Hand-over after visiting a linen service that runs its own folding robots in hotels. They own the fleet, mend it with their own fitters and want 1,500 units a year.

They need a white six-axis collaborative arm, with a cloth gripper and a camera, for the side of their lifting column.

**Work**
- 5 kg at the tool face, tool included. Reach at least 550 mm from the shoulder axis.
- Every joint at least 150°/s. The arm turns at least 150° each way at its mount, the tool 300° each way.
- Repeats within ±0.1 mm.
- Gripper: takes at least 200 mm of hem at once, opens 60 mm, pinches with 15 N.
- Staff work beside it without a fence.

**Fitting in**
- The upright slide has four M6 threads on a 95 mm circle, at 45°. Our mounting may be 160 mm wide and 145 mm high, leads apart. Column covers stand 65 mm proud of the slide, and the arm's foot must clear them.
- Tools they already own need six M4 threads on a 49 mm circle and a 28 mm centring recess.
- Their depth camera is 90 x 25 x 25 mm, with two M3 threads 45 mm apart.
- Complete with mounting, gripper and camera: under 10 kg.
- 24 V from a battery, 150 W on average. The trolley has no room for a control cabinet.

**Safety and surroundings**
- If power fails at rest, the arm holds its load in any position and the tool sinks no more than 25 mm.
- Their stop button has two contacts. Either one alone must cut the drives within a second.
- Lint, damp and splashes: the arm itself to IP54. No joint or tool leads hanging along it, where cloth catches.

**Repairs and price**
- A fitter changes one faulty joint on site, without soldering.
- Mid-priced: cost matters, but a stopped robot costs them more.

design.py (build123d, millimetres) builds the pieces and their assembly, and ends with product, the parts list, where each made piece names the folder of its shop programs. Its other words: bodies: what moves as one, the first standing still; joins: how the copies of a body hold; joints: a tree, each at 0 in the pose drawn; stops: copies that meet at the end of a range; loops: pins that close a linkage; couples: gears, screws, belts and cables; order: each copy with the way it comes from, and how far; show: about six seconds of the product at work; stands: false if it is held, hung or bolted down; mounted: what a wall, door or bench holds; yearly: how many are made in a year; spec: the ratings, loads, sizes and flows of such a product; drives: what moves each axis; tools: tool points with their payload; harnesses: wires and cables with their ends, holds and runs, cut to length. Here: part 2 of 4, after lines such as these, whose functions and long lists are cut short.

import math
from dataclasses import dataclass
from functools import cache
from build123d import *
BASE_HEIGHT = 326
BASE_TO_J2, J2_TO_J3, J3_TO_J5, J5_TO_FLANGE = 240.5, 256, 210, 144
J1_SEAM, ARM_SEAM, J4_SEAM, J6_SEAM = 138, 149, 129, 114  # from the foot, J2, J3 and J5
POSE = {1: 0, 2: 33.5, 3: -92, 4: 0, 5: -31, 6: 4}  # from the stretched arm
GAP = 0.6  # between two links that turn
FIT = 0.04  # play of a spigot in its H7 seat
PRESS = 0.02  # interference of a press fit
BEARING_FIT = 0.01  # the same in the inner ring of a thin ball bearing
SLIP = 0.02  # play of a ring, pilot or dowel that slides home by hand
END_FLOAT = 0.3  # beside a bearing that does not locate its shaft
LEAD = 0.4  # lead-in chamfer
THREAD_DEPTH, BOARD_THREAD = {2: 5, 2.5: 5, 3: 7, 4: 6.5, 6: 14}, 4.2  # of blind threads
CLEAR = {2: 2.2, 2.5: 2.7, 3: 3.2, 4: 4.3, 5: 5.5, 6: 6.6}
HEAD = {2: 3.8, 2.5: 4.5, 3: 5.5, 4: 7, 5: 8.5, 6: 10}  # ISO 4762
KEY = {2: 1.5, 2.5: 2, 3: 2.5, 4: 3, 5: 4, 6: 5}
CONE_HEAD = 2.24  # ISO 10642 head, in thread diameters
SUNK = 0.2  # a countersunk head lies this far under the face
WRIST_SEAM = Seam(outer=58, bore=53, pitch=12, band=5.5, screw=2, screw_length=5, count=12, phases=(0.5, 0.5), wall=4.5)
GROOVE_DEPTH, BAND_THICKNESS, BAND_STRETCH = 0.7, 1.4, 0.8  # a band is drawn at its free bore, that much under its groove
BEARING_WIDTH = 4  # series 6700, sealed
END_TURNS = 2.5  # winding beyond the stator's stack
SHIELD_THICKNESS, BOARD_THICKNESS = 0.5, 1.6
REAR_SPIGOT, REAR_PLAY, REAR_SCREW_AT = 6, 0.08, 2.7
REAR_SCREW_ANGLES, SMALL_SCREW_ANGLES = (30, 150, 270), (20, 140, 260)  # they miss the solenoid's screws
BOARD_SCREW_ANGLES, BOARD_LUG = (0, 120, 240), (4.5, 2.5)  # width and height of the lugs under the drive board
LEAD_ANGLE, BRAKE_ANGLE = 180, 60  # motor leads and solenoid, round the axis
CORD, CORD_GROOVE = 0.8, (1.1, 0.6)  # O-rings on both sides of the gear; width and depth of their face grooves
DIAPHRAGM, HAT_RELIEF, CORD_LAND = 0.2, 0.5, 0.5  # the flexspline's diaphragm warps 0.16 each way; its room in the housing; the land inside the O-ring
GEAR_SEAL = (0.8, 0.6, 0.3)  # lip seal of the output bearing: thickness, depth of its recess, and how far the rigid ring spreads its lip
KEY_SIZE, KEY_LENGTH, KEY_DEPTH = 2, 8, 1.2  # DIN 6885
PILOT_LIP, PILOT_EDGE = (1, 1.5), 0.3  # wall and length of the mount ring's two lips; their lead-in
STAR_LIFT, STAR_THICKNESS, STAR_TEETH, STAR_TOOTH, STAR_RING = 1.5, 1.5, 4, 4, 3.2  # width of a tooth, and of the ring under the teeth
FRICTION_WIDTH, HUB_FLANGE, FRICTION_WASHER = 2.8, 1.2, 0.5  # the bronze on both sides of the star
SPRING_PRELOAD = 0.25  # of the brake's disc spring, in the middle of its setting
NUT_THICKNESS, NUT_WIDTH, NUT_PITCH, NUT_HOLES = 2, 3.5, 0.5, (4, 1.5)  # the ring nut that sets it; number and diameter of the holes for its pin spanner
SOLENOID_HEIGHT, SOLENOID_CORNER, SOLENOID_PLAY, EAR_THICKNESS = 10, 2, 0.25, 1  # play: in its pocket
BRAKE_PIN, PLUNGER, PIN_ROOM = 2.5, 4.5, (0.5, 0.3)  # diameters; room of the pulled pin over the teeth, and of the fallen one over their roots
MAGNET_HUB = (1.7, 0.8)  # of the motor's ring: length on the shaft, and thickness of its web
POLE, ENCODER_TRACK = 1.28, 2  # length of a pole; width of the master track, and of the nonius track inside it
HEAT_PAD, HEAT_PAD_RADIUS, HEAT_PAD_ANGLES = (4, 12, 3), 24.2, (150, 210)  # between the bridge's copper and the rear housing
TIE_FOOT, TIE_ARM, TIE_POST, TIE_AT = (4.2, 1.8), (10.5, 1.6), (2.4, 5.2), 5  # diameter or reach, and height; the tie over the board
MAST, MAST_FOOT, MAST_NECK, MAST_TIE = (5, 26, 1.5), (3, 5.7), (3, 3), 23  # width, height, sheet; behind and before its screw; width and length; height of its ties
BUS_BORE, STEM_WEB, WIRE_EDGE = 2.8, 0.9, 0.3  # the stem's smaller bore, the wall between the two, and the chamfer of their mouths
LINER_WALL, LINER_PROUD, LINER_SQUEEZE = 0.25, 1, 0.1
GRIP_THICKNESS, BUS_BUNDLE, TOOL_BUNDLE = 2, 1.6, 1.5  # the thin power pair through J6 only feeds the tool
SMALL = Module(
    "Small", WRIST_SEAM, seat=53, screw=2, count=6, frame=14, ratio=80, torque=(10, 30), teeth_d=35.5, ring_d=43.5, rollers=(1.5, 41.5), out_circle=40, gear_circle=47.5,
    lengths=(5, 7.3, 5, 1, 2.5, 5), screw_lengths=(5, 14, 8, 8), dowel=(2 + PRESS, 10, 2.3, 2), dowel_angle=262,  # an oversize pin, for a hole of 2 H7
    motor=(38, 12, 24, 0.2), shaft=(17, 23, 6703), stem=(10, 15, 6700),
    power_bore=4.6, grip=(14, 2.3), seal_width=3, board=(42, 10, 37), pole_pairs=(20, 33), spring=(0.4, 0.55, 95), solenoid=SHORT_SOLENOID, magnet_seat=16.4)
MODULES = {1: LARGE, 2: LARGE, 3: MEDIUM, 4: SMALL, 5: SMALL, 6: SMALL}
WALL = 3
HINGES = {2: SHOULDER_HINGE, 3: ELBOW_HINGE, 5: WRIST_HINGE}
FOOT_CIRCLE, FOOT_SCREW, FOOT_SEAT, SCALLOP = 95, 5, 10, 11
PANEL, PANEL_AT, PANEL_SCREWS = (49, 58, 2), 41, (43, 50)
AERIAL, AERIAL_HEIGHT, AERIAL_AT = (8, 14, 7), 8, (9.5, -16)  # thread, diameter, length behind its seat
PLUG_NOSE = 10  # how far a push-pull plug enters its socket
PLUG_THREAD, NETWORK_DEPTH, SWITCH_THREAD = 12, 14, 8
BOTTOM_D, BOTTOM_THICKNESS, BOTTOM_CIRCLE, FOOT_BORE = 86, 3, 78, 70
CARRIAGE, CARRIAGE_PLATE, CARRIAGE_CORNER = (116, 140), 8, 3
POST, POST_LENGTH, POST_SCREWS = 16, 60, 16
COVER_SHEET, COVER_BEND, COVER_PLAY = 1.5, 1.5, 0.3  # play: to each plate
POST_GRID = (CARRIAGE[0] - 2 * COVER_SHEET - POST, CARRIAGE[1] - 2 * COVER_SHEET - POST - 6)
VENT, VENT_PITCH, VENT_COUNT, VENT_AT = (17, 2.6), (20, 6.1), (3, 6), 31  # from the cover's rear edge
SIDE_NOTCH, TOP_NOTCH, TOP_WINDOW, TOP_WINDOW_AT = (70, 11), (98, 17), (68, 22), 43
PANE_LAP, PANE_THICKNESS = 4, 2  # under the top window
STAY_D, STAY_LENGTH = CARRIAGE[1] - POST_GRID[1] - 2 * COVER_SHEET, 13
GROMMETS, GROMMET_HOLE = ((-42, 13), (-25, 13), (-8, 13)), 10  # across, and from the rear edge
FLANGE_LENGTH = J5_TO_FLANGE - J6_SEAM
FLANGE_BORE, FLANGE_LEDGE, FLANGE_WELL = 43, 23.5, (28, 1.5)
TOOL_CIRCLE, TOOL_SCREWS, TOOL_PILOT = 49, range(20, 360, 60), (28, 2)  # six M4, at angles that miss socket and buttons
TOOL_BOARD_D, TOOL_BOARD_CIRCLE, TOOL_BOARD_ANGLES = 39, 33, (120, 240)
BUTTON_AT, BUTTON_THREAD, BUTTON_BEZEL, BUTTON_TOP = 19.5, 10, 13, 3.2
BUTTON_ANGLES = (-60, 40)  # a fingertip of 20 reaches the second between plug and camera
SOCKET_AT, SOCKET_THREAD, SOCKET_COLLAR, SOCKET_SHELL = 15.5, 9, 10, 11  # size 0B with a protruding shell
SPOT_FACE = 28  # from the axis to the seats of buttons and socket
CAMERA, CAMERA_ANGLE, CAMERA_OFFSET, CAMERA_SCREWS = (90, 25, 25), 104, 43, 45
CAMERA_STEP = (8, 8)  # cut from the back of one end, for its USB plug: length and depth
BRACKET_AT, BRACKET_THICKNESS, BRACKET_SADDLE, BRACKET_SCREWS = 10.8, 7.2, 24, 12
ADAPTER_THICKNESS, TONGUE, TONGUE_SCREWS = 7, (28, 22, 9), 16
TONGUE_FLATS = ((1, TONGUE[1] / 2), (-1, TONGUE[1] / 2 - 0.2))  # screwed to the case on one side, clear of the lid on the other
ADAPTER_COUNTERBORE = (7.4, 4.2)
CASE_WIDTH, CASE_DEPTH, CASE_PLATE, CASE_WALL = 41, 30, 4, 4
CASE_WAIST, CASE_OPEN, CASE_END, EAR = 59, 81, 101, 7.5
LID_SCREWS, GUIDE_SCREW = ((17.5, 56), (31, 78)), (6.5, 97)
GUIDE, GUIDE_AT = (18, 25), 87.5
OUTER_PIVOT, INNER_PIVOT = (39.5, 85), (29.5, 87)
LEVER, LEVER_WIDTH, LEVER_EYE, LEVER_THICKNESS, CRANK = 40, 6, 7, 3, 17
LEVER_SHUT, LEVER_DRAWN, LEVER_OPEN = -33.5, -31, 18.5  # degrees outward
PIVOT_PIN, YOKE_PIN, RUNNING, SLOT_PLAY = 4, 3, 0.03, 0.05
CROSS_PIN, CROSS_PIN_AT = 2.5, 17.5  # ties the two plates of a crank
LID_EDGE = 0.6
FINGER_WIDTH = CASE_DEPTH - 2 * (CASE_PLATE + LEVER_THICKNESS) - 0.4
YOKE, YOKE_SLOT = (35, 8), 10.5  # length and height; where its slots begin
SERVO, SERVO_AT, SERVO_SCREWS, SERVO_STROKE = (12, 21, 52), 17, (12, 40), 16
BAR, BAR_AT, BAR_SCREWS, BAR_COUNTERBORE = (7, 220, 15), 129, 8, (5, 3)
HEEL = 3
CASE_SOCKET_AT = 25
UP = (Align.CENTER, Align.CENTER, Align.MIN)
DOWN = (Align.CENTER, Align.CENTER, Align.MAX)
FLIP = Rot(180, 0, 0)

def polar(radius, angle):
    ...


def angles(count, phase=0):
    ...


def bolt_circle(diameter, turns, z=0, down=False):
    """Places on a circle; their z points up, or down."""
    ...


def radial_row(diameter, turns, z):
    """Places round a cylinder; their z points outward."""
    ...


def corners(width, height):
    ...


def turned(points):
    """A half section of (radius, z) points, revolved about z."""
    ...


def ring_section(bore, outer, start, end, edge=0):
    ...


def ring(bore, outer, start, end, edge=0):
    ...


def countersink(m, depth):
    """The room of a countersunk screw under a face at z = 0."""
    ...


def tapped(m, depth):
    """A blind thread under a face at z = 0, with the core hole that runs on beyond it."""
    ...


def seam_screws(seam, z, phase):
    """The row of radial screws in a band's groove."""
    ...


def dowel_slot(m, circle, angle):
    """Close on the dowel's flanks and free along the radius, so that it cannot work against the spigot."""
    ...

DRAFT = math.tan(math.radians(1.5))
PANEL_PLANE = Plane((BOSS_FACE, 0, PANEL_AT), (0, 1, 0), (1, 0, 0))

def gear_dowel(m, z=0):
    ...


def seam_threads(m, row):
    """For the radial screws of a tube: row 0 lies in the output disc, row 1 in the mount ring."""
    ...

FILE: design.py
def make_tie_post():
    """Stands under a board screw, and reaches over the parts to where a pair of wires is soldered. Its arm lies on z = 0."""
    foot, post, (reach, arm) = TIE_FOOT[0] / 2, TIE_POST[0] / 2, TIE_ARM
    with BuildPart() as part:
        with BuildSketch():
            with BuildLine():
                lean = 90 + math.degrees(math.asin((foot - post - 0.2) / reach))
                near, far = Vector(polar(foot, lean)), Vector(polar(post + 0.2, lean)) - Vector(reach, 0)
                ThreePointArc((near.X, -near.Y), (foot, 0), near)
                ThreePointArc(far, (-reach - post - 0.2, 0), (far.X, -far.Y))
                mirror(Line(near, far), about=Plane.XZ)
            make_face()
        extrude(amount=arm, taper=1.5)
        Cone(foot - 0.1 - DRAFT * TIE_FOOT[1], foot - 0.1, TIE_FOOT[1], align=DOWN)
        with Locations((-reach, 0)):
            Cone(post, post - DRAFT * TIE_POST[1], TIE_POST[1], align=UP)
        fillet(part.edges().sort_by(Axis.Z)[-1], 0.6)
        Cone(1.1, 1.2, 2 * TIE_FOOT[1], mode=Mode.SUBTRACT)
    return part.part


def tie_post_place(m, side, bundle):
    """On the board screw next to the pads on that side, turned until the post stands outside the wires."""
    screw, pads = Vector(polar(m.board[2] / 2, side * BOARD_SCREW_ANGLES[1])), Vector(0, side * m.ports["J3"][1])
    run, gap = pads - screw, (bundle + TIE_POST[0]) / 2 + 0.8
    turn = math.atan2(run.Y, run.X) + side * math.acos((run.length**2 + TIE_ARM[0] ** 2 - gap**2) / (2 * run.length * TIE_ARM[0]))
    return Pos(screw.X, screw.Y, m.board_top + TIE_FOOT[1]) * Rot(0, 0, 180 + math.degrees(turn))


def make_wire_mast():
    """At J6 it stands on a tie post, under the same screw, and holds both pairs far up in the wrist's neck."""
    (width, height, sheet), (heel, foot) = MAST, MAST_FOOT
    with BuildPart() as part:
        with BuildSketch(Plane.XZ) as side:
            Polygon((-heel, 0), (foot + sheet, 0), (foot + sheet, height), (foot, height), (foot, sheet), (-heel, sheet), align=None)
            fillet(side.vertices().sort_by_distance((foot + sheet, 0, 0))[0], 2 * sheet)
            fillet(side.vertices().sort_by_distance((foot, sheet, 0))[0], sheet)
        extrude(amount=width / 2, both=True)
        Hole(CLEAR[2] / 2)
        with Locations([(foot, way * width / 2, MAST_TIE) for way in (-1, 1)]):
            Box(4 * sheet, width - MAST_NECK[0], MAST_NECK[1], mode=Mode.SUBTRACT)
    return part.part


def mount_ring_section(m):
    bore, pilot, rim, front, rear = m.mount_bore / 2, m.pilot_d / 2, (m.seat - FIT) / 2, m.ring_end - PILOT_LIP[1], m.housing_face + PILOT_LIP[1]
    return [(bore, m.ring_end, LEAD), (pilot, m.ring_end), (pilot, front, PILOT_EDGE), (rim, front, PILOT_EDGE),
            (rim, rear, PILOT_EDGE), (pilot, rear, PILOT_EDGE), (pilot, m.mount_end), (bore, m.mount_end, LEAD)]


def make_mount_ring(m):
    """One lip centres the output bearing, the other flexspline and motor housing. It also takes the radial screws of a tube."""
    with BuildPart() as part:
        add(turned(mount_ring_section(m)))
        with Locations(bolt_circle(m.gear_circle, angles(m.count))):
            Hole(CLEAR[m.screw] / 2)
        extrude(dowel_slot(m, m.gear_circle, m.dowel_angle), amount=m.mount_end, mode=Mode.SUBTRACT)
        if m.seam:
            with Locations(seam_threads(m, 1)):
                Cylinder(m.seam.screw / 2, m.seat - m.mount_bore + 2, mode=Mode.SUBTRACT)
    return part.part


def main_housing_section(m):
    seal, bearing, stator, spigot, can = (m.shaft[1] - BEARING_FIT) / 2, (m.shaft[1] + SLIP) / 2, m.motor_d / 2, m.spigot_d / 2, m.can_d / 2
    pilot, rim, pilot_end = (m.pilot_d - SLIP) / 2, (m.seat - FIT) / 2, m.housing_face + PILOT_LIP[1] + END_FLOAT
    seal_end, lip_end, end = m.hub_start + m.seal_width, m.floor - BEARING_WIDTH, m.rear_start + REAR_SPIGOT
    return [(seal, m.hub_start, LEAD), (m.hub_d / 2, m.hub_start, LEAD), (m.hub_d / 2, m.housing_face), (pilot, m.housing_face, 0.2), (pilot, pilot_end), (rim, pilot_end, 0.2),
            (rim, m.flange_end, 0.2), (can, m.flange_end), (can, end, 0.3), (spigot, end, 0.3), (spigot, m.shield_at), (stator, m.shield_at),
            (stator, m.stack_start), (stator - 0.8, m.stack_start), (stator - 0.8, m.floor), (bearing, m.floor, 0.3), (bearing, lip_end),
            (bearing - 0.9, lip_end), (bearing - 0.9, seal_end), (seal, seal_end)]


def rear_screws(m, diameter):
    return radial_row(diameter, SMALL_SCREW_ANGLES if m.small else REAR_SCREW_ANGLES, m.rear_start + REAR_SCREW_AT)


def make_main_housing(m):
    """Carries stator, front bearing and shaft seal; its flange clamps the flexspline's rim, and stands clear of the diaphragm."""
    with BuildPart() as part:
        add(turned(main_housing_section(m)))
        add(ring(m.hub_d, m.diaphragm_d, m.housing_face, m.housing_face + HAT_RELIEF), mode=Mode.SUBTRACT)
        add(ring(m.brim_cord_d - CORD_GROOVE[0], m.brim_cord_d + CORD_GROOVE[0], m.housing_face, m.housing_face + CORD_GROOVE[1]), mode=Mode.SUBTRACT)
        with Locations(bolt_circle(m.gear_circle, angles(m.count), m.flange_end)):
            CounterBoreHole(CLEAR[m.screw] / 2, HEAD[m.screw] / 2 + 0.2, m.screw + 0.3)
        with Locations(bolt_circle(m.gear_circle, angles(m.count, 0.5))):  # threads for a head's ledge
            Hole(m.screw / 2)
        with Locations(gear_dowel(m)):
            Hole((m.dowel[0] - PRESS) / 2)
        with Locations(rear_screws(m, m.can_d)):
            CounterSinkHole(CLEAR[2] / 2, CONE_HEAD + SUNK, 3, 90)
        if m.notched:
            extrude(solenoid_pocket(m), amount=SOLENOID_HEIGHT, mode=Mode.SUBTRACT)
    return part.part


def rear_housing_section(m):
    bearing, spigot, can, wall = (m.shaft[1] + SLIP) / 2, (m.spigot_d - REAR_PLAY) / 2, m.can_d / 2, m.board[0] / 2
    shoulder, seat_end = m.rear_start + REAR_SPIGOT, m.rear_start + BEARING_WIDTH + END_FLOAT
    step = [(can, shoulder + 1.5), (wall, shoulder + 1.5)] if can > wall else []
    return [(bearing, m.rear_start, 0.3), (spigot, m.rear_start, 0.2), (spigot, shoulder), (can, shoulder), *step, (wall, m.board_at, 0.3),
            (m.chamber_d / 2, m.board_at, 0.3), (m.chamber_d / 2, m.chamber), (bearing - 0.9, m.chamber), (bearing - 0.9, seat_end), (bearing, seat_end)]


def lead_way(m):
    """The slot that the three motor leads pass."""
    with BuildSketch() as slot:
        with Locations(polar(m.lead_exit, LEAD_ANGLE)):
            SlotCenterToCenter(2 * m.lead_pitch, m.lead_slot, rotation=LEAD_ANGLE + 90)
    return slot.sketch


def solenoid_place(m):
    return Rot(0, 0, BRAKE_ANGLE) * Pos(m.solenoid_at, 0, m.chamber)


def solenoid_screws(m, z=0):
    _, x, span = m.solenoid.ears
    return [solenoid_place(m) * Pos(x, side * span / 2, z) for side in (-1, 1)]


PIN_HEIGHT = STAR_LIFT + STAR_THICKNESS / 2
POCKET_DEPTH = SOLENOID_HEIGHT / 2 - PIN_HEIGHT + SOLENOID_PLAY


def solenoid_pocket(m):
    """Its floor, under that of the encoder chamber. It is open toward the rim."""
    with BuildSketch(Plane(solenoid_place(m) * Pos(-SOLENOID_PLAY, 0, -POCKET_DEPTH))) as floor:
        RectangleRounded(2 * m.solenoid.length, m.solenoid.width + 2 * SOLENOID_PLAY, SOLENOID_CORNER + SOLENOID_PLAY, align=(Align.MIN, Align.CENTER))
    return floor.sketch


def board_lugs(m):
    with BuildSketch() as lugs:
        with PolarLocations(m.board[2] / 2, len(BOARD_SCREW_ANGLES)):
            Rectangle(20, BOARD_LUG[0])
    return lugs.sketch


def make_rear_housing(m):
    """Carries the rear bearing, the brake's solenoid and the drive board."""
    with BuildPart() as part:
        add(turned(rear_housing_section(m)))
        extrude(lead_way(m), amount=m.board_at, mode=Mode.SUBTRACT)
        with BuildSketch(Plane.XY.offset(m.board_at)):
            Circle(m.can_d)
            add(board_lugs(m), mode=Mode.SUBTRACT)
        extrude(amount=-BOARD_LUG[1], mode=Mode.SUBTRACT)
        with Locations(rear_screws(m, m.spigot_d)):
            add(tapped(2, BOARD_THREAD), mode=Mode.SUBTRACT)
        with Locations(bolt_circle(m.board[2], BOARD_SCREW_ANGLES, m.board_at)):
            add(tapped(2, BOARD_THREAD), mode=Mode.SUBTRACT)
        with Locations(Rot(0, 0, BRAKE_ANGLE) * Pos(m.can_d / 2, 0, m.chamber)):
            Box(m.can_d, m.window, m.board_at, align=UP, mode=Mode.SUBTRACT)
        extrude(solenoid_pocket(m), amount=POCKET_DEPTH, mode=Mode.SUBTRACT)
        with Locations(solenoid_screws(m)):  # M2
            Hole(1)
    return part.part


def motor_shaft_section(m):
    """Both ends are relieved, so that a bearing is pressed over its own seat only. The thread for the brake's nut lies before the encoder ring's seat."""
    journal, relief, recess, bore = (m.shaft_d + BEARING_FIT) / 2, (m.shaft_d - SLIP) / 2, (m.stem[1] + SLIP) / 2, m.stem[1] / 2 - 1
    front, rear, shoulder = m.shaft_start + BEARING_WIDTH, m.shaft_end - BEARING_WIDTH, m.shaft_end - MAGNET_HUB[0]
    seats_start, seats_end = m.floor - BEARING_WIDTH, m.rear_start + BEARING_WIDTH
    seat = (m.magnet_seat - SLIP) / 2
    step = [(relief, shoulder - NUT_PITCH), (seat, shoulder), (seat, m.shaft_end, 0.2 if m.small else 0.3)]
    return [(recess, m.shaft_start, 0.2), (relief, m.shaft_start, 0.3), (relief, seats_start - 0.5), (journal, seats_start), (journal, m.floor), (journal + 1, m.floor),
            (journal + 1, m.stack_start), (journal, m.stack_start), (journal, seats_end), (relief, seats_end + 0.5), *step,
            (recess, m.shaft_end, 0.2), (recess, rear), (bore, rear), (bore, front), (recess, front)]


def shaft_thread(m):
    """Where it begins, and where it runs out, behind the star's seat."""
    return m.shaft_end - MAGNET_HUB[0], m.spring_at


def key_plane(m):
    return Plane((m.shaft_d / 2 - KEY_DEPTH, 0, m.stack_start + m.stack / 2), (0, 0, 1), (1, 0, 0))


def make_motor_shaft(m):
    with BuildPart() as part:
        add(turned(motor_shaft_section(m)))
        with BuildSketch(key_plane(m)):
            SlotOverall(KEY_LENGTH + 0.2, KEY_SIZE)
        extrude(amount=KEY_SIZE, mode=Mode.SUBTRACT)
        with Locations((m.flat, 0, 0)):
            Box(2, m.shaft_d, m.ring_end, align=(Align.MIN, Align.CENTER, Align.MIN), mode=Mode.SUBTRACT)
    return part.part


def spacer_section(m):
    return ring_section(m.shaft_d + 0.1, m.shaft_d + 2.2, 0, m.rear_start - m.stack_end, 0.2)


def make_spacer(m):
    return turned(spacer_section(m))


def make_shield(m):
    """Soft steel that keeps the motor's field from the encoders."""
    with BuildPart() as part:
        add(ring(m.shaft_d + 4, m.spigot_d - 0.4, 0, SHIELD_THICKNESS))
        extrude(lead_way(m), amount=SHIELD_THICKNESS, mode=Mode.SUBTRACT)
    return part.part


def brake_hub_section(m):
    """Its friction face lies on z = 0, and its foot on the rear bearing's inner ring."""
    bore, foot, outer, length = (m.shaft_d + SLIP) / 2, m.shaft_d / 2 + 1.1, m.friction_d / 2, m.star_at - m.rear_start - BEARING_WIDTH
    return [(bore, 0, 0.2), (outer, 0, 0.1), (outer, HUB_FLANGE, 0.2), (foot, HUB_FLANGE), (foot, length, 0.2), (bore, length, 0.3)]


def make_brake_hub(m):
    return turned(brake_hub_section(m))


def brake_nut_section(m, bore):
    """The disc spring bears on z = 0."""
    outer = m.shaft_d / 2 + NUT_WIDTH
    return [(bore / 2, 0), (outer, 0, 0.3), (outer, NUT_THICKNESS), (bore / 2, NUT_THICKNESS)]


def spanner_holes(m):
    return bolt_circle(m.shaft_d + NUT_WIDTH, angles(NUT_HOLES[0]), NUT_THICKNESS)


def make_brake_nut(m):
    """It is turned on with thread locker until the star slips at its torque, whatever the parts before it measure."""
    with BuildPart() as part:
        add(turned(brake_nut_section(m, m.shaft_d)))
        with Locations(spanner_holes(m)):
            Hole(NUT_HOLES[1] / 2)
    return part.part


def make_brake_star(m):
    """At full speed a gap between two teeth takes 3.3 ms or more to pass the pin."""
    with BuildPart() as part:
        with BuildSketch() as star:
            with PolarLocations(m.star_d / 2 - 2, STAR_TEETH, start_angle=BRAKE_ANGLE + 180 / STAR_TEETH):
                Rectangle(6, STAR_TOOTH)
            Circle(m.root_d / 2)
            Circle(m.star_d / 2, mode=Mode.INTERSECT)
            fillet(star.vertices(), 0.6)
            Circle(m.shaft_d / 2 + 0.15, mode=Mode.SUBTRACT)
        extrude(amount=STAR_THICKNESS)
    return part.part


# ================================================================ joint modules: bought pieces
def roller_track(m, side):
    """The parting face of the inner (-1) or outer ring (1): it steps in behind the output's threads to the V of the rollers, which are not drawn"""
    depth, pitch, gap = m.rollers[0] / math.sqrt(2), m.rollers[1] / 2, 0.05
    middle, flange, land = m.ring_end - depth - 0.6, m.ring_d / 2 + side * gap, pitch + side * gap
    step = middle - depth - 0.3 + side * gap
    return [(flange, m.disc + 0.5), (flange, step), (land, step), (land, middle - depth + gap), (pitch + side * depth, middle), (land, middle + depth - gap), (land, m.ring_end - 0.3)]


def ring_thread_depth(m):
    return m.screw_lengths[0] + m.screw + 0.9 - m.disc


def make_rigid_ring(m):
    track, teeth = roller_track(m, -1), m.teeth_d / 2 + 0.1
    with BuildPart() as part:
        add(turned([(m.lip_d / 2, m.disc), (track[0][0], m.disc), *track[1:], (teeth, m.ring_end - 0.3), (teeth, m.disc + 0.95), (m.lip_d / 2, m.disc + 0.95)]))
        add(ring(m.disc_cord_d - CORD_GROOVE[0], m.disc_cord_d + CORD_GROOVE[0], m.disc, m.disc + CORD_GROOVE[1]), mode=Mode.SUBTRACT)
        with Locations(bolt_circle(m.out_circle, angles(m.count), m.disc)):
            Cylinder(m.screw / 2, ring_thread_depth(m), align=UP, mode=Mode.SUBTRACT)
        extrude(dowel_slot(m, m.out_circle, m.dowel_angle), amount=m.disc + m.dowel[2] + 0.5, mode=Mode.SUBTRACT)
    return part.part


def make_roller_ring(m):
    track, outer, pilot, pilot_start = roller_track(m, 1), m.seat / 2 - 0.5, (m.pilot_d - SLIP) / 2, m.ring_end - PILOT_LIP[1] - END_FLOAT
    with BuildPart() as part:
        add(turned([(outer, m.disc + 0.5, 0.3), (outer, pilot_start), (pilot, pilot_start), (pilot, m.ring_end, 0.2), (track[-1][0], m.ring_end), *track[-2::-1]]))
        Cylinder(m.gear_seal_d / 2, m.disc + 0.5 + GEAR_SEAL[1], align=UP, mode=Mode.SUBTRACT)
        with Locations(bolt_circle(m.gear_circle, angles(m.count))):
            Hole(m.screw / 2)
    return part.part


def make_gear_seal(m):
    """Rubber on a steel washer, in the front of the outer ring. Its lip runs on the rigid ring and keeps the grease in."""
    lip, outer, back = m.ring_d / 2 - GEAR_SEAL[2], m.gear_seal_d / 2, m.disc + 0.5 + GEAR_SEAL[1]
    front = back - GEAR_SEAL[0]
    return turned([(lip, front + 0.25), (lip + 1, front), (outer, front), (outer, back), (lip + 1.2, back), (lip + 1.2, front + 0.3), (lip, front + 0.55)])


def make_flexspline(m):
    """A hat: the toothed tube, a thin diaphragm that is free on both sides, and the rim that is clamped."""
    teeth, start, brim = m.teeth_d / 2, m.disc + 1.2, (m.pilot_d - SLIP) / 2
    diaphragm = [(teeth - 0.3, m.housing_face - DIAPHRAGM), (m.diaphragm_d / 2, m.housing_face - DIAPHRAGM), (m.diaphragm_d / 2, m.mount_end)]
    with BuildPart() as part:
        add(turned([(teeth - 0.7, start), (teeth, start), (teeth, m.ring_end), (teeth - 0.3, m.ring_end + 0.5), *diaphragm, (brim, m.mount_end, 0.2), (brim, m.housing_face), (teeth - 0.7, m.housing_face)]))
        with Locations(bolt_circle(m.gear_circle, angles(m.count))):
            Hole(CLEAR[m.screw] / 2)
        extrude(dowel_slot(m, m.gear_circle, m.dowel_angle), amount=m.housing_face, mode=Mode.SUBTRACT)
    return part.part


def make_wave_generator(m):
    """The cam with its flexible bearing; its bore has a flat, and a lip stops it on the shaft's end. It is drawn round"""
    bore, lip, outer, start, end = m.shaft_d / 2, m.stem[1] / 2 - 0.7, m.teeth_d / 2 - 0.8, m.shaft_start - 0.5, m.ring_end - 0.3
    balls = [(outer - 0.8, end), (outer - 0.8, end - 1), (outer - 3.2, end - 1), (outer - 3.2, end)]
    with BuildPart() as part:
        add(turned([(lip, start), (outer, start, 0.3), (outer, end, 0.3), *balls, (bore, end, 0.3), (bore, m.shaft_start), (lip, m.shaft_start)]))
        with Locations((m.flat + FIT / 2, 0, m.shaft_start)):
            Box(2, m.shaft_d / 2, end - 0.5 - m.shaft_start, align=(Align.MIN, Align.CENTER, Align.MIN))
    return part.part


def make_stator(m):
    bore, outer, front, rear = m.rotor_d / 2 + 0.4, (m.motor_d - FIT) / 2, m.stack_start - END_TURNS, m.stack_end + END_TURNS
    return turned([(bore, m.stack_start), (bore + 0.6, m.stack_start), (bore + 0.6, front, 0.8), (outer - 1.3, front, 0.8), (outer - 1.3, m.stack_start), (outer, m.stack_start),
                   (outer, m.stack_end), (outer - 1, m.stack_end), (outer - 1, rear, 0.5), (bore + 0.6, rear, 0.8), (bore + 0.6, m.stack_end), (bore, m.stack_end)])


def make_rotor(m):
    with BuildPart() as part:
        add(ring(m.shaft_d + 0.03, m.rotor_d, m.stack_start, m.stack_end, 0.3))
        with Locations((m.shaft_d / 2, 0, m.stack_start)):
            Box(2, KEY_SIZE + 0.02, m.stack, align=UP, mode=Mode.SUBTRACT)
    return part.part


def make_key():
    with BuildPart() as part:
        with BuildSketch():
            SlotOverall(KEY_LENGTH, KEY_SIZE)
        extrude(amount=KEY_SIZE)
    return part.part


def make_inner_ring(bore, outer):
    land = bore / 2 + 0.16 * (outer - bore)
    return turned([(bore / 2, 0, 0.2), (land, 0), (land, BEARING_WIDTH), (bore / 2, BEARING_WIDTH, 0.2)])


def make_outer_ring(bore, outer):
    """With balls and seals."""
    seal, land, w = bore / 2 + 0.16 * (outer - bore) + 0.05, outer / 2 - 0.16 * (outer - bore), BEARING_WIDTH
    return turned([(seal, 0.3), (land, 0.3), (land, 0), (outer / 2, 0, 0.2), (outer / 2, w, 0.2), (land, w), (land, w - 0.3), (seal, w - 0.3)])


def make_shaft_seal(m):
    lip, outer, start, end = (m.shaft_d - FIT) / 2, m.shaft[1] / 2, m.hub_start, m.hub_start + m.seal_width
    return turned([(lip, start + 0.6), (lip + 0.7, start + 0.3), (lip + 1.3, end - 1), (outer - 1, end - 1), (outer - 1, start), (outer, start), (outer, end, 0.3), (lip + 0.6, end), (lip, start + 1)])


def make_o_ring(diameter, cord):
    with BuildPart() as part:
        with BuildSketch(Plane.XZ):
            with Locations((diameter / 2, 0)):
                Circle(cord / 2)
        revolve(axis=Axis.Z)
    return part.part


def make_motor_magnet(m):
    """A multipole ring on its hub. The field of such short poles dies away before it reaches the other ring's read head."""
    bore, inner, outer, end = (m.magnet_seat + SLIP) / 2, m.motor_track - ENCODER_TRACK, m.motor_track + ENCODER_TRACK, m.shaft_end
    hub, web = (end - size for size in MAGNET_HUB)
    return turned([(bore, hub), (bore + 1.2, hub), (bore + 1.2, web), (outer, web), (outer, m.stem_end), (inner, m.stem_end), (inner, end), (bore, end)])


def make_output_magnet(m):
    bore, outer, end = (m.stem_d + SLIP) / 2, m.output_track + ENCODER_TRACK, m.shaft_end
    return turned([(bore, end), (bore + 0.75, end), (bore + 0.75, end + 0.5), (outer, end + 0.5), (outer, m.stem_end), (bore, m.stem_end)])


def make_liner(m, pair):
    """Lines a bore of the stem; its flared end keeps the wires off the metal."""
    outer = (m.bores[pair][1] + LINER_SQUEEZE) / 2
    inner, flare, end = outer - LINER_WALL, outer + WIRE_EDGE, m.stem_end + LINER_PROUD
    return turned([(inner, GRIP_THICKNESS), (outer, GRIP_THICKNESS), (outer, m.stem_end - WIRE_EDGE), (flare, m.stem_end), (flare, end),
                   (flare - LINER_WALL, end), (inner, m.stem_end - WIRE_EDGE)])

def make_heat_pad():
    """It is drawn at its free thickness."""
    with BuildPart() as part:
        Box(*HEAT_PAD, align=UP)
    return part.part


def make_friction_washer(m):
    return ring(m.shaft_d + 0.2, m.friction_d, 0, FRICTION_WASHER)


def make_spring_washer(m):
    """Presses the star between its bronze faces, which are set to slip at 80 N m of J1 and J2, 42 N m of J3 and 18 N m of J4 to J6. Its middle force is that for a friction of 0.11 to 0.12,
    and its travel serves from 0.10 to 0.17. It is drawn at its free height."""
    (sheet, height, _), inner, outer = m.spring, m.shaft_d / 2 + 0.15, m.shaft_d / 2 + 2.7
    return turned([(inner, height), (inner, height - sheet), (outer, -SPRING_PRELOAD), (outer, sheet - SPRING_PRELOAD)])


ALONG_X = Rot(0, 90, 0)


def make_solenoid(s):
    """Its ears lie on z = 0. The coil of 25 ohms gets 24 V for 20 ms to pull the pin, and then holds it on pulses of 15%, with 0.4 W."""
    ear, ears_at, span = s.ears
    with BuildPart() as part:
        with Locations((s.length / 2, 0, PIN_HEIGHT)):
            Box(s.length, s.width, SOLENOID_HEIGHT)
        fillet(part.edges().filter_by(Axis.Z), SOLENOID_CORNER)
        with BuildSketch():
            with Locations((ears_at, 0)):
                SlotCenterToCenter(span, ear, rotation=90)
                with GridLocations(0, span, 1, 2):
                    Circle(CLEAR[2] / 2, mode=Mode.SUBTRACT)
        extrude(amount=EAR_THICKNESS)
        with Locations(Pos(0, 0, PIN_HEIGHT) * ALONG_X):
            guide, bore, end = (BRAKE_PIN + 0.08) / 2, (PLUNGER + 0.08) / 2, s.guide + s.stroke + s.plunger
            add(turned([(0, 0), (guide, 0), (guide, s.guide), (bore, s.guide), (bore, end), (0, end)]), mode=Mode.SUBTRACT)
    return part.part


def make_brake_pin(s):
    """Drawn pulled in; when the power goes, its spring of 0.3 to 0.4 N throws it between the star's teeth within 3 ms."""
    with BuildPart() as part:
        with Locations(Pos(0, 0, PIN_HEIGHT) * ALONG_X):
            head, radius = s.guide + s.stroke, PLUNGER / 2
            add(turned([(0, 0), (BRAKE_PIN / 2, 0, 0.3), (BRAKE_PIN / 2, head), (radius, head), (radius, head + s.plunger), (0, head + s.plunger)]))
    return part.part


# ================================================================ tool flange and camera
def flange_section():
    s, outer, floor = WRIST_SEAM, WRIST_SEAM.outer / 2, WRIST_SEAM.outer / 2 - GROOVE_DEPTH
    near, far, well = (s.pitch - s.band) / 2, (s.pitch + s.band) / 2, FLANGE_LEDGE + FLANGE_WELL[1]
    return [(0, well), (FLANGE_WELL[0] / 2, well), (FLANGE_WELL[0] / 2, FLANGE_LEDGE), (FLANGE_BORE / 2, FLANGE_LEDGE), (FLANGE_BORE / 2, SMALL.seam_at), (s.bore / 2, SMALL.seam_at),
            (s.bore / 2, GAP / 2, LEAD), (outer, GAP / 2, 0.3), (outer, near), (floor, near), (floor, far), (outer, far), (outer, FLANGE_LENGTH, LEAD),
            (TOOL_PILOT[0] / 2, FLANGE_LENGTH, LEAD), (TOOL_PILOT[0] / 2, FLANGE_LENGTH - TOOL_PILOT[1]), (0, FLANGE_LENGTH - TOOL_PILOT[1])]


def flange_ports():
    """Place, thread and seat of the socket and of the two buttons."""
    buttons = [(p, BUTTON_THREAD, BUTTON_BEZEL + 1) for p in radial_row(2 * SPOT_FACE, BUTTON_ANGLES, BUTTON_AT)]
    return [(radial_row(2 * SPOT_FACE, (0,), SOCKET_AT)[0], SOCKET_THREAD, SOCKET_COLLAR + 2), *buttons]


def bracket_screws(radius):
    return [Pos(radius, side * BRACKET_SCREWS / 2, BRACKET_AT + BRACKET_THICKNESS / 2) * ALONG_X for side in (-1, 1)]


PORT_DEPTH = 8.5


def make_tool_flange():
    with BuildPart() as part:
        add(turned(flange_section()))
        with Locations(seam_screws(WRIST_SEAM, WRIST_SEAM.pitch / 2, WRIST_SEAM.phases[0])):
            add(countersink(WRIST_SEAM.screw, WALL), mode=Mode.SUBTRACT)
        with Locations(bolt_circle(TOOL_CIRCLE, TOOL_SCREWS, FLANGE_LENGTH)):
            add(tapped(4, THREAD_DEPTH[4]), mode=Mode.SUBTRACT)
        with Locations(bolt_circle(TOOL_BOARD_CIRCLE, TOOL_BOARD_ANGLES, FLANGE_LEDGE, down=True)):
            add(tapped(2, BOARD_THREAD), mode=Mode.SUBTRACT)
        for place, thread, seat in flange_ports():
            with Locations(place):
                Cylinder(seat / 2, 3, align=UP, mode=Mode.SUBTRACT)
                Cylinder(thread / 2, PORT_DEPTH, align=DOWN, mode=Mode.SUBTRACT)
        with Locations([Rot(0, 0, CAMERA_ANGLE) * p for p in bracket_screws(WRIST_SEAM.outer / 2)]):  # M3
            Cylinder(1.5, 10, align=DOWN, mode=Mode.SUBTRACT)
    return part.part


BRACKET_HEAD = 42.5  # from the axis to the seat of the bracket's screws


def make_camera_bracket():
    with BuildPart() as part:
        with BuildSketch(Plane.XY.offset(BRACKET_AT)) as plan:
            with Locations((CAMERA_OFFSET, 0)):
                SlotOverall(*CAMERA[:2], rotation=90)
            with Locations((WRIST_SEAM.outer / 2, 0)):
                Rectangle(12, BRACKET_SADDLE)
            fillet([v for v in plan.vertices() if abs(v.X - CAMERA_OFFSET + CAMERA[1] / 2) < 0.01 and abs(v.Y) < BRACKET_SADDLE], 3.5)
            Circle(WRIST_SEAM.outer / 2, mode=Mode.SUBTRACT)
        extrude(amount=BRACKET_THICKNESS)
        with Locations(bracket_screws(BRACKET_HEAD)):
            Cylinder(3, 20, align=UP, mode=Mode.SUBTRACT)
            Cylinder(CLEAR[3] / 2, 20, align=DOWN, mode=Mode.SUBTRACT)
        with Locations(camera_screws()):
            add(countersink(3, BRACKET_THICKNESS), mode=Mode.SUBTRACT)
    return part.part


def camera_screws():
    return [Pos(CAMERA_OFFSET, side * CAMERA_SCREWS / 2, BRACKET_AT) * FLIP for side in (-1, 1)]


def make_camera():
    """Its back lies on z = 0, and it looks along z."""
    with BuildPart() as part:
        with BuildSketch():
            SlotOverall(*CAMERA[:2], rotation=90)
        extrude(amount=CAMERA[2])
        fillet(part.edges().group_by(Axis.Z)[0], 4)
        fillet(part.edges().group_by(Axis.Z)[-1], 1)
        with Locations([(0, side * CAMERA_SCREWS / 2) for side in (-1, 1)]):
            Cylinder(1.5, 3.5, align=UP, mode=Mode.SUBTRACT)
        with Locations([(0, y, CAMERA[2]) for y in (-32, -17, 12, 33)]):  # lenses and projector
            Cylinder(4.5, 1, mode=Mode.SUBTRACT)
        with Locations([(side * CAMERA[1] / 2, end * (20 + 3 * k), 9) for side in (-1, 1) for end in (-1, 1) for k in range(5)]):  # vents
            Box(2, 1.6, 5, mode=Mode.SUBTRACT)
        with Locations((0, CAMERA[0] / 2)):
            Box(CAMERA[1], 2 * CAMERA_STEP[0], CAMERA_STEP[1], align=UP, mode=Mode.SUBTRACT)
        with BuildSketch(Plane((0, CAMERA[0] / 2 - CAMERA_STEP[0], CAMERA_STEP[1] / 2 + 0.5), (1, 0, 0), (0, -1, 0))):  # USB-C socket
            SlotOverall(8.4, 2.6)
        extrude(amount=7, mode=Mode.SUBTRACT)
    return part.part


# ================================================================ gripper
def lever_tip(swing):
    return LEVER * math.sin(math.radians(swing)), LEVER * math.cos(math.radians(swing))


def crank_pin(swing):
    """The crank stands square to the yoke's travel in the middle of the stroke."""
    turn = math.radians(swing - (LEVER_SHUT + LEVER_OPEN) / 2)
    return INNER_PIVOT[0] - CRANK * math.cos(turn), INNER_PIVOT[1] + CRANK * math.sin(turn)


FINGER_PIVOTS = [(x + lever_tip(LEVER_DRAWN)[0], z + lever_tip(LEVER_DRAWN)[1]) for x, z in (INNER_PIVOT, OUTER_PIVOT)]
BAR_FACE = lever_tip(LEVER_DRAWN)[0] - lever_tip(LEVER_SHUT)[0]
YOKE_AT = crank_pin(LEVER_DRAWN)[1]
CASE_INSIDE = CASE_DEPTH / 2 - CASE_PLATE


def both_sides(points):
    return [(side * x, y) for side in (1, -1) for x, y in points]


def case_outline():
    """Case and lid lie flat: y runs toward the fingers."""
    half, (x, y) = CASE_WIDTH / 2, OUTER_PIVOT
    ear = [Vector(x, y) + Vector(*polar(EAR, a)) for a in (-50, 10, 65)]
    with BuildSketch() as outline:
        with BuildLine():
            Polyline((0, ADAPTER_THICKNESS), (half, ADAPTER_THICKNESS), (half, CASE_WAIST))
            RadiusArc((half, CASE_WAIST), ear[0], 32)
            ThreePointArc(*ear)
            TangentArc((0, CASE_END), ear[2], tangent=(1, 0))
            mirror(about=Plane.YZ)
        make_face()
    return outline.sketch


def case_pocket():
    inner = CASE_WIDTH / 2 - CASE_WALL
    half = [(inner, -5), (inner, 47), (inner - 3, 51), (inner - 3, 61), (inner + 4, 70), (inner + 4, CASE_OPEN - 4), (INNER_PIVOT[0], CASE_OPEN), (60, CASE_OPEN), (60, CASE_END + 12)]
    with BuildSketch() as pocket:
        Polygon(*half, *[(-x, y) for x, y in half[::-1]], align=None)
        fillet(pocket.vertices(), 3.5)
    return pocket.sketch


def case_screws():
    """From behind: two into the adapter's tongue, two into the servo."""
    spots = [*both_sides([(TONGUE_SCREWS / 2, ADAPTER_THICKNESS + TONGUE[2] / 2)]), *((0, SERVO_AT + y) for y in SERVO_SCREWS)]
    return [Pos(x, y, -CASE_DEPTH / 2) * FLIP for x, y in spots]


def make_gripper_case():
    with BuildPart() as part:
        extrude(Pos(0, 0, -CASE_DEPTH / 2) * case_outline(), amount=CASE_DEPTH - CASE_PLATE, dir=(0, 0, 1))
        extrude(Pos(0, 0, -CASE_INSIDE) * case_pocket(), amount=CASE_DEPTH, dir=(0, 0, 1), mode=Mode.SUBTRACT)
        with Locations(both_sides((INNER_PIVOT, OUTER_PIVOT))):
            Hole((PIVOT_PIN + RUNNING) / 2)
        with Locations([(x, y, CASE_INSIDE) for x, y in both_sides(LID_SCREWS)]):
            add(tapped(2, THREAD_DEPTH[2]), mode=Mode.SUBTRACT)
        with Locations(case_screws()):
            add(countersink(3, CASE_PLATE), mode=Mode.SUBTRACT)
        with Locations(Pos(CASE_WIDTH / 2, CASE_SOCKET_AT) * ALONG_X):
            Cylinder(SOCKET_THREAD / 2, 2 * CASE_WALL + 1, mode=Mode.SUBTRACT)
    return part.part


def make_gripper_lid():
    with BuildPart() as part:
        extrude(case_outline(), amount=CASE_PLATE, dir=(0, 0, 1))
        chamfer(part.edges().group_by(Axis.Z)[-1], LID_EDGE)
        with Locations(both_sides((INNER_PIVOT, OUTER_PIVOT))):
            Hole((PIVOT_PIN + RUNNING) / 2)
        with Locations([(x, y, CASE_PLATE) for x, y in both_sides((*LID_SCREWS, GUIDE_SCREW))]):
            add(countersink(2, CASE_PLATE), mode=Mode.SUBTRACT)
    return part.part


def make_yoke_guide():
    """Lies under the lid, between the cranks, and backs the yoke's face."""
    with BuildPart() as part:
        with BuildSketch():
            with Locations((0, GUIDE_AT)):
                RectangleRounded(*GUIDE, 1)
            with Locations(both_sides([GUIDE_SCREW])):  # M2
                Circle(1, mode=Mode.SUBTRACT)
        extrude(amount=LEVER_THICKNESS)
    return part.part


def adapter_section():
    outer, pilot, top = WRIST_SEAM.outer / 2, (TOOL_PILOT[0] - FIT) / 2, ADAPTER_THICKNESS + TONGUE[2]
    return [(0, -1.5), (pilot, -1.5, LEAD), (pilot, 0), (outer, 0, LEAD), (outer, ADAPTER_THICKNESS, LEAD), (TONGUE[0] / 2 + 2, ADAPTER_THICKNESS), (TONGUE[0] / 2 + 2, top, LEAD), (0, top)]


def tongue_threads():
    return [Pos(side * TONGUE_SCREWS / 2, TONGUE[1] / 2, ADAPTER_THICKNESS + TONGUE[2] / 2) * Rot(-90, 0, 0) for side in (-1, 1)]


def make_gripper_adapter():
    with BuildPart() as part:
        add(turned(adapter_section()))
        with Locations([(0, side * (flat + 5), ADAPTER_THICKNESS) for side, flat in TONGUE_FLATS]):  # two flats make the boss a tongue
            Box(CASE_WIDTH, 10, TONGUE[2], align=UP, mode=Mode.SUBTRACT)
        with Locations(bolt_circle(TOOL_CIRCLE, TOOL_SCREWS, ADAPTER_THICKNESS)):
            CounterBoreHole(CLEAR[4] / 2, ADAPTER_COUNTERBORE[0] / 2, ADAPTER_COUNTERBORE[1])
        with Locations(tongue_threads()):
            add(tapped(3, THREAD_DEPTH[3]), mode=Mode.SUBTRACT)
    return part.part


def crank_eye():
    x, y = crank_pin(0)
    return x - INNER_PIVOT[0], y - INNER_PIVOT[1]


def make_lever(crank=False):
    """A flat link along y; the inner ones have a crank arm toward the yoke."""
    with BuildPart() as part:
        with BuildSketch():
            SlotCenterPoint((0, LEVER / 2), (0, LEVER), LEVER_WIDTH)
            if crank:
                SlotCenterPoint(Vector(crank_eye()) / 2, crank_eye(), LEVER_WIDTH)
                with Locations(crank_eye()):
                    Circle((YOKE_PIN - PRESS) / 2, mode=Mode.SUBTRACT)
                with Locations((0, CROSS_PIN_AT)):
                    Circle((CROSS_PIN - PRESS) / 2, mode=Mode.SUBTRACT)
            with Locations((0, 0), (0, LEVER)):
                Circle(LEVER_EYE / 2)
                Circle((PIVOT_PIN - PRESS) / 2, mode=Mode.SUBTRACT)
        extrude(amount=LEVER_THICKNESS)
    return part.part


def bar_threads():
    return [Pos(BAR_FACE + BAR[0] / 2, BAR_AT, side * BAR_SCREWS / 2) * Rot(-90, 0, 0) for side in (-1, 1)]


def make_finger():
    """Its heel backs the bar and keeps it square."""
    (_, y0), (x1, y1), back = *FINGER_PIVOTS, BAR_FACE + BAR[0]
    with BuildPart() as part:
        with BuildSketch() as side:
            Polygon((BAR_FACE + 0.5, y0 - 4), (x1 + 4, y1 - 4.5), (x1 + 4, y1 + 3), (back + HEEL, BAR_AT + HEEL), (back, BAR_AT + HEEL), (back, BAR_AT), (BAR_FACE + 0.5, BAR_AT), align=None)
            fillet(side.vertices().filter_by_position(Axis.Y, 0, BAR_AT - 1), 3)
            with Locations(FINGER_PIVOTS):
                Circle((PIVOT_PIN + RUNNING) / 2, mode=Mode.SUBTRACT)
        extrude(amount=FINGER_WIDTH / 2, both=True)
        with Locations(bar_threads()):
            add(tapped(2.5, THREAD_DEPTH[2.5]), mode=Mode.SUBTRACT)
    return part.part


def make_cloth_bar():
    with BuildPart() as part:
        Box(*BAR, align=UP)
        with Locations([(0, side * BAR_SCREWS / 2, BAR[2]) for side in (-1, 1)]):
            CounterBoreHole(CLEAR[2.5] / 2, BAR_COUNTERBORE[0] / 2, BAR_COUNTERBORE[1])
    return part.part


def make_yoke():
    with BuildPart() as part:
        with BuildSketch():
            RectangleRounded(*YOKE, 1)
            with Locations(both_sides([(YOKE[0] / 2, 0)])):
                Rectangle(YOKE[0] - 2 * YOKE_SLOT, YOKE_PIN + SLOT_PLAY, mode=Mode.SUBTRACT)
        extrude(amount=FINGER_WIDTH / 2, both=True)
        Cylinder(1.5, YOKE[1], rotation=(90, 0, 0), mode=Mode.SUBTRACT)  # M3
    return part.part


ROD_OUT = YOKE_AT - YOKE[1] / 2 - SERVO_AT  # the rod's shoulder, from the servo's back
ROD_TRAVEL = [crank_pin(swing)[1] - YOKE_AT for swing in (LEVER_SHUT, LEVER_OPEN)]
ROD_NUT = 26  # where the rod's nut stands in the servo


def make_servo_case():
    """Its stroke goes on 1.1 beyond where the bars meet, so that it takes up the pins' play and stalls on the cloth."""
    with BuildPart() as part:
        with Locations((0, CASE_INSIDE - SERVO[1] / 2)):
            Box(*SERVO, align=UP)
        chamfer(part.edges().filter_by(Axis.Z), 1)
        start, end = ROD_NUT + ROD_TRAVEL[1] - SERVO_STROKE, ROD_NUT + 4 + ROD_TRAVEL[1]
        add(turned([(0, start), (3.55, start), (3.55, end), (2.55, end), (2.55, SERVO[2]), (0, SERVO[2])]), mode=Mode.SUBTRACT)
        with Locations([Pos(0, CASE_INSIDE, z) * Rot(90, 0, 0) for z in SERVO_SCREWS]):
            Cylinder(1.5, 5.5, align=UP, mode=Mode.SUBTRACT)
    return part.part


def make_servo_rod():
    return turned([(0, ROD_NUT), (3.5, ROD_NUT), (3.5, ROD_NUT + 4), (2.5, ROD_NUT + 4), (2.5, ROD_OUT), (1.5, ROD_OUT), (1.5, ROD_OUT + 6, 0.3), (0, ROD_OUT + 6)])


# ================================================================ carriage
STAYS = [(0, side * POST_GRID[1] / 2) for side in (-1, 1)]


def plate_screws(front):
    return corners(*POST_GRID) + STAYS * front


def make_carriage_plate(front):
    """The front one takes the arm's foot; the rear one is bolted to the column's slide."""
    with BuildPart() as part:
        with BuildSketch():
            RectangleRounded(*CARRIAGE, CARRIAGE_CORNER)
            Circle(FOOT_BORE / 2, mode=Mode.SUBTRACT)
            with PolarLocations(FOOT_CIRCLE / 2, 4, start_angle=45):
                Circle((FOOT_SCREW if front else CLEAR[6]) / 2, mode=Mode.SUBTRACT)
        extrude(amount=CARRIAGE_PLATE)
        with Locations([(x, y, CARRIAGE_PLATE) for x, y in plate_screws(front)]):
            add(countersink(6, CARRIAGE_PLATE), mode=Mode.SUBTRACT)
    return part.part


def post_threads():
    return [Pos(POST / 2, 0, (POST_LENGTH + side * POST_SCREWS) / 2) * ALONG_X for side in (-1, 1)]


def make_carriage_post():
    with BuildPart() as part:
        Box(POST, POST, POST_LENGTH, align=UP)
        with Locations(FLIP, Pos(0, 0, POST_LENGTH)):
            add(tapped(6, THREAD_DEPTH[6]), mode=Mode.SUBTRACT)
        with Locations(post_threads()):
            add(tapped(3, THREAD_DEPTH[3]), mode=Mode.SUBTRACT)
    return part.part


def make_cover_stay():
    """Backs a side of the cover. Its bore is M6."""
    return ring(6, STAY_D, 0, STAY_LENGTH)


def make_carriage_pane():
    with BuildPart() as part:
        with BuildSketch():
            RectangleRounded(TOP_WINDOW[0] + 2 * PANE_LAP, TOP_WINDOW[1] + 2 * PANE_LAP, 2)
        extrude(amount=PANE_THICKNESS)
    return part.part


def side_openings():
    """Vents and notch in a side of the cover; y counts from its rear edge."""
    with BuildSketch() as holes:
        RectangleRounded(SIDE_NOTCH[0], 2 * SIDE_NOTCH[1], 1.5)
        with Locations((0, VENT_AT)):
            with GridLocations(*VENT_PITCH, *VENT_COUNT):
                SlotOverall(*VENT)
    return holes.sketch


def top_openings():
    with BuildSketch() as holes:
        RectangleRounded(TOP_NOTCH[0], 2 * TOP_NOTCH[1], 1.5)
        with Locations((0, TOP_WINDOW_AT)):
            RectangleRounded(*TOP_WINDOW, 1.5)
        with Locations((0, POST_LENGTH / 2)):
            with GridLocations(POST_GRID[1], POST_SCREWS, 2, 2):
                Circle(1.7)
    return holes.sketch


def make_carriage_cover():
    """A channel that stands on its top: x across the carriage, y from its rear edge, z down its sides."""
    height, width = CARRIAGE
    with BuildPart() as part:
        with BuildSketch(Plane.XZ.offset(-COVER_PLAY)):
            with Locations((0, height)):
                RectangleRounded(width, 2 * height, COVER_BEND + COVER_SHEET)
                RectangleRounded(width - 2 * COVER_SHEET, 2 * (height - COVER_SHEET), COVER_BEND, mode=Mode.SUBTRACT)
                Rectangle(width, height, align=(Align.CENTER, Align.MIN), mode=Mode.SUBTRACT)
        extrude(amount=2 * COVER_PLAY - POST_LENGTH)
        extrude(top_openings(), amount=COVER_SHEET, mode=Mode.SUBTRACT)
        extrude(Plane((0, 0, height / 2), (0, 0, -1), (1, 0, 0)) * side_openings(), amount=width, both=True, mode=Mode.SUBTRACT)
    return part.part


def make_carriage_floor():
    with BuildPart() as part:
        with BuildSketch():
            with Locations((0, POST_LENGTH / 2)):
                RectangleRounded(CARRIAGE[1] - 2 * COVER_SHEET - 1, POST_LENGTH - 2 * COVER_PLAY, 1)
                with GridLocations(POST_GRID[1], POST_SCREWS, 2, 2):
                    Circle(1.7, mode=Mode.SUBTRACT)
            with Locations(*GROMMETS):
                Circle(GROMMET_HOLE / 2, mode=Mode.SUBTRACT)
        extrude(amount=COVER_SHEET)
    return part.part


LEAD_D = 6  # the three leads under the carriage


def make_cord_grip():
    bore, neck = LEAD_D / 2, GROMMET_HOLE / 2
    return turned([(bore, -2.5), (neck - 0.5, -2.5), (neck + 0.6, 0), (neck, 0), (neck, COVER_SHEET), (7, COVER_SHEET), (7, 8, 1), (5, 12), (bore, 12)])


# ================================================================ sockets, plugs, buttons, screws
def make_socket(thread, collar, length, proud=1.2):
    """A push-pull socket; its collar bears on z = 0."""
    bore = thread / 2 - 1.2
    return turned([(0, -length), (thread / 2, -length, 0.3), (thread / 2, 0), (collar / 2, 0), (collar / 2, proud, 0.3), (bore, proud), (bore, proud - PLUG_NOSE - 0.2), (0, proud - PLUG_NOSE - 0.2)])


def plug_sleeve(thread, radius, ribs, proud=1.2):
    """Half section of a push-pull plug's nose and ribbed sleeve."""
    nose, grooves = thread / 2 - 1.2, [p for z in ribs for p in ((radius, z), (radius - 0.3, z + 0.3), (radius, z + 0.6))]
    return [(0, proud - PLUG_NOSE), (nose, proud - PLUG_NOSE, 0.3), (nose, proud), (radius, proud, 0.4), *grooves]


PLUG_LENGTH, BOOT_LENGTH = 33, 30


def make_straight_plug():
    return turned([*plug_sleeve(PLUG_THREAD, 7.2, range(5, 19, 2)), (7.2, 22), (6.6, 22), (6.6, PLUG_LENGTH, 0.4), (0, PLUG_LENGTH)])


def make_plug_boot():
    return turned([(0, PLUG_LENGTH), (6.4, PLUG_LENGTH), (6.2, PLUG_LENGTH + 10), (4, PLUG_LENGTH + BOOT_LENGTH), (0, PLUG_LENGTH + BOOT_LENGTH)])


ELBOW_PLUG_AT, ELBOW_PLUG_DROP, ELBOW_BOOT = 22.5, 13, 19


def make_elbow_plug():
    """Its cable leaves toward -x."""
    with BuildPart() as part:
        add(turned([*plug_sleeve(SOCKET_THREAD, 5, range(SOCKET_SHELL + 2, 27, 2), SOCKET_SHELL), (5, ELBOW_PLUG_AT + 5, 0.6), (0, ELBOW_PLUG_AT + 5)]))
        with Locations(Pos(0, 0, ELBOW_PLUG_AT) * ALONG_X):
            Cylinder(3.6, ELBOW_PLUG_DROP, align=DOWN)
    return part.part


def make_elbow_boot():
    with BuildPart() as part:
        with Locations(Pos(-ELBOW_PLUG_DROP, 0, ELBOW_PLUG_AT) * ALONG_X):
            Cone(2.2, 3.5, ELBOW_BOOT, align=DOWN)
    return part.part


NETWORK_PLUG_LENGTH = 36


def make_network_plug():
    """Shorter than the other two, with its bend relief in one piece."""
    return turned([*plug_sleeve(PLUG_THREAD, 7.2, range(5, 19, 2)), (7.2, 22), (5.5, 22), (4, NETWORK_PLUG_LENGTH), (0, NETWORK_PLUG_LENGTH)])


def make_button_body(thread, bezel, length):
    return turned([(0, -length), (thread / 2, -length, 0.3), (thread / 2, 0), (bezel / 2, 0), (bezel / 2, 2, 0.8), (thread / 2 - 0.5, 2), (thread / 2 - 0.5, 1), (thread / 2, 1), (thread / 2, 0.5), (0, 0.5)])


def make_button_top(thread, height):
    radius = thread / 2 - 0.5
    return turned([(0, 0.5), (thread / 2, 0.5), (thread / 2, 1), (radius, 1), (radius, height, 0.3), (2.6, height), (2.4, height - 0.3), (2.2, height), (0, height)])


def make_aerial():
    thread, diameter, length = AERIAL
    return turned([(0, -length), (thread / 2, -length, 0.3), (thread / 2, 0), (diameter / 2, 0), (diameter / 2, AERIAL_HEIGHT, 1.5), (0, AERIAL_HEIGHT)])


def make_panel_nut(thread):
    with BuildPart() as part:
        with BuildSketch():
            RegularPolygon(thread / 2 + 1, 6, major_radius=False)
            Circle(thread / 2, mode=Mode.SUBTRACT)
        extrude(amount=2.5)
    return part.part


def make_standoff(length, stud):
    with BuildPart() as part:
        with BuildSketch():
            RegularPolygon(2.75, 6, major_radius=False)
        extrude(amount=length)
        Cylinder(1.5, stud, align=DOWN)
        with Locations((0, 0, length)):
            Cylinder(1.5, 5.2, align=DOWN, mode=Mode.SUBTRACT)
    return part.part


def make_screw(standard, m, length):
    """A socket screw; the shank points to -z."""
    cone = CONE_HEAD * m / 2
    head, top, key, deep = {
        "ISO4762": ([(m / 2, 0), (HEAD[m] / 2, 0), (HEAD[m] / 2, m, m / 10)], m, KEY[m], 0.55 * m),
        "ISO7380": ([(m / 2, 0), (0.95 * m, 0), (0.95 * m, 0.1 * m), (0.75 * m, 0.38 * m), (0.42 * m, 0.55 * m)], 0.55 * m, 0.63 * m, 0.35 * m),
        "ISO10642": ([(m / 2, m / 2 - cone), (cone, 0)], 0, 0.63 * m, 0.44 * m)}[standard]
    with BuildPart() as part:
        add(turned([(0, -length), (m / 2, -length, m / 10), *head, (0, top)]))
        with BuildSketch(Plane.XY.offset(top)):
            RegularPolygon(key / 2, 6, major_radius=False)
        extrude(amount=-deep, mode=Mode.SUBTRACT)
    return part.part


def make_pin(diameter, length):
    return ring(0, diameter, 0, length, 0.3)


def make_dowel(m):
    """Hardened, and ground to m6."""
    return make_pin(m.dowel[0] + 0.005, m.dowel[1])


# ================================================================ frames: z runs outward along each link, y along J2, J3 and J5
FRAME = {0: Pos(0, 0, BASE_HEIGHT) * ALONG_X}
FRAME[1] = FRAME[0] * Pos(0, 0, J1_SEAM) * Rot(0, 0, POSE[1])
FRAME[2] = FRAME[1] * Pos(0, 0, BASE_TO_J2 - J1_SEAM) * Rot(0, -POSE[2], 0)
FRAME[3] = FRAME[2] * Pos(0, 0, J2_TO_J3) * Rot(0, -POSE[3], 0)
FRAME[4] = FRAME[3] * Pos(0, 0, J4_SEAM) * Rot(0, 0, POSE[4])
FRAME[5] = FRAME[4] * Pos(0, 0, J3_TO_J5 - J4_SEAM) * Rot(0, -POSE[5], 0)
FRAME[6] = FRAME[5] * Pos(0, 0, J6_SEAM) * Rot(0, 0, POSE[6])
BODY = ("base", "shoulder", "upper arm", "elbow", "forearm", "wrist", "flange")
ROOT = {j: FRAME[j] * Plane((0, 0, 0), (0, 0, 1), (0, -1, 0)).location for j in HINGES}
BARREL = {j: FRAME[j] * Rot(0, POSE[j], 0) * Plane((0, 0, 0), (0, 0, -1), (0, 1, 0)).location for j in HINGES}
CLOCKING = {1: 0, 4: -90, 6: 0}  # of a module in its tube: the plugs of J4 stand clear of the elbow's sloping wall
FIXED = {j: BARREL[j] * Pos(0, 0, -HINGES[j].disc_face) if j in HINGES else FRAME[j] * Rot(0, 0, CLOCKING[j] - POSE[j]) * Pos(0, 0, m.seam_at) * FLIP for j, m in MODULES.items()}
OUTPUT = {j: (ROOT[j] * Pos(0, 0, HINGES[j].disc_face) * Rot(0, 0, 180) if j in HINGES else FRAME[j] * Rot(0, 0, CLOCKING[j]) * Pos(0, 0, m.seam_at)) * FLIP for j, m in MODULES.items()}
PANEL_FRAME = FRAME[0] * PANEL_PLANE.location * Pos(0, 0, PANEL[2])
CARRIAGE_REAR = FRAME[0] * Pos(0, 0, -CARRIAGE_PLATE - POST_LENGTH)
COVER_FRAME = CARRIAGE_REAR * Plane((-CARRIAGE[0] / 2, 0, 0), (0, 1, 0), (1, 0, 0)).location
FLOOR_FRAME = COVER_FRAME * Pos(0, 0, CARRIAGE[0] - COVER_SHEET)
MAST_FRAME = FIXED[6] * Pos(*polar(SMALL.board[2] / 2, BOARD_SCREW_ANGLES[1]), SMALL.board_top + TIE_FOOT[1] + TIE_ARM[1])
TOOL_BOARD_FRAME = FRAME[6] * Pos(0, 0, FLANGE_LEDGE) * FLIP
BRACKET_FRAME = FRAME[6] * Rot(0, 0, CAMERA_ANGLE)
CAMERA_FRAME = BRACKET_FRAME * Pos(CAMERA_OFFSET, 0, BRACKET_AT + BRACKET_THICKNESS)
TOOL = FRAME[6] * Pos(0, 0, FLANGE_LENGTH)
HAND = TOOL * Rot(90, 0, 0)  # x across the fingers, y toward their tips, z toward the lid
CASE_PORT = TOOL * radial_row(CASE_WIDTH, (0,), CASE_SOCKET_AT)[0]


def point(frame, x=0, y=0, z=0):
    return [round(v, 4) for v in (frame * Pos(x, y, z)).position]


def way(frame, x=0, y=0, z=0):
    return [round(v, 6) for v in ((frame * Pos(x, y, z)).position - frame.position).normalized()]


# ================================================================ parts list
PIECES, PLACES, BODIES = {}, {}, {name: [] for name in BODY}
JOINS, JOINTS, COUPLES, LOOPS, DRIVES, ORDER = [], [], [], [], [], []
ALLOY, STRONG, SHEET, CAST = "aluminium 6061-T6", "aluminium 7075-T6", "aluminium 5052-H32", "aluminium A356"
WHITE, SILVER, BLACK, GREY = "#f0efe8 paint", "anodised aluminium", "#1c1c20 anodised aluminium", "#8f8c88 paint"


def made(name, material, finish, **more):
    PIECES[name] = {"folder": name.lower().replace(" ", "_"), "material": material, "finish": finish, **more}
    return name


def bought(name, what, material=None, finish=None, grams=None, **more):
    PIECES[name] = {"bought": what, **{k: v for k, v in dict(material=material, finish=finish, grams=grams, **more).items() if v}}
    return name


def place(name, body, *places):
    """Enters copies of a piece, and gives their names."""
    known = PLACES.setdefault(name, [])
    names = [f"{name}-{len(known) + k + 1}" for k in range(len(places))]
    known += places
    BODIES.setdefault(body, []).extend(names)
    return names


def put(steps, names, frame, toward, travel=20):
    """A step of the assembly: the copies come from that side of the frame; a number is a side along z."""
    steps.append({"put": names, "from": way(frame, *toward) if isinstance(toward, tuple) else way(frame, z=toward), "travel": travel})
    return names[0]


def first(names):
    """The steps of a group, and the copy that it begins with."""
    return [{"put": names}], names[0]


def put_group(steps, name, inner, frame, toward, travel):
    steps.append({"group": name, "steps": inner})
    put(steps, ["@" + name], frame, toward, travel)


SCREW_NAMES = {"ISO4762": "Cap screw", "ISO10642": "Countersunk screw", "ISO7380": "Button screw"}
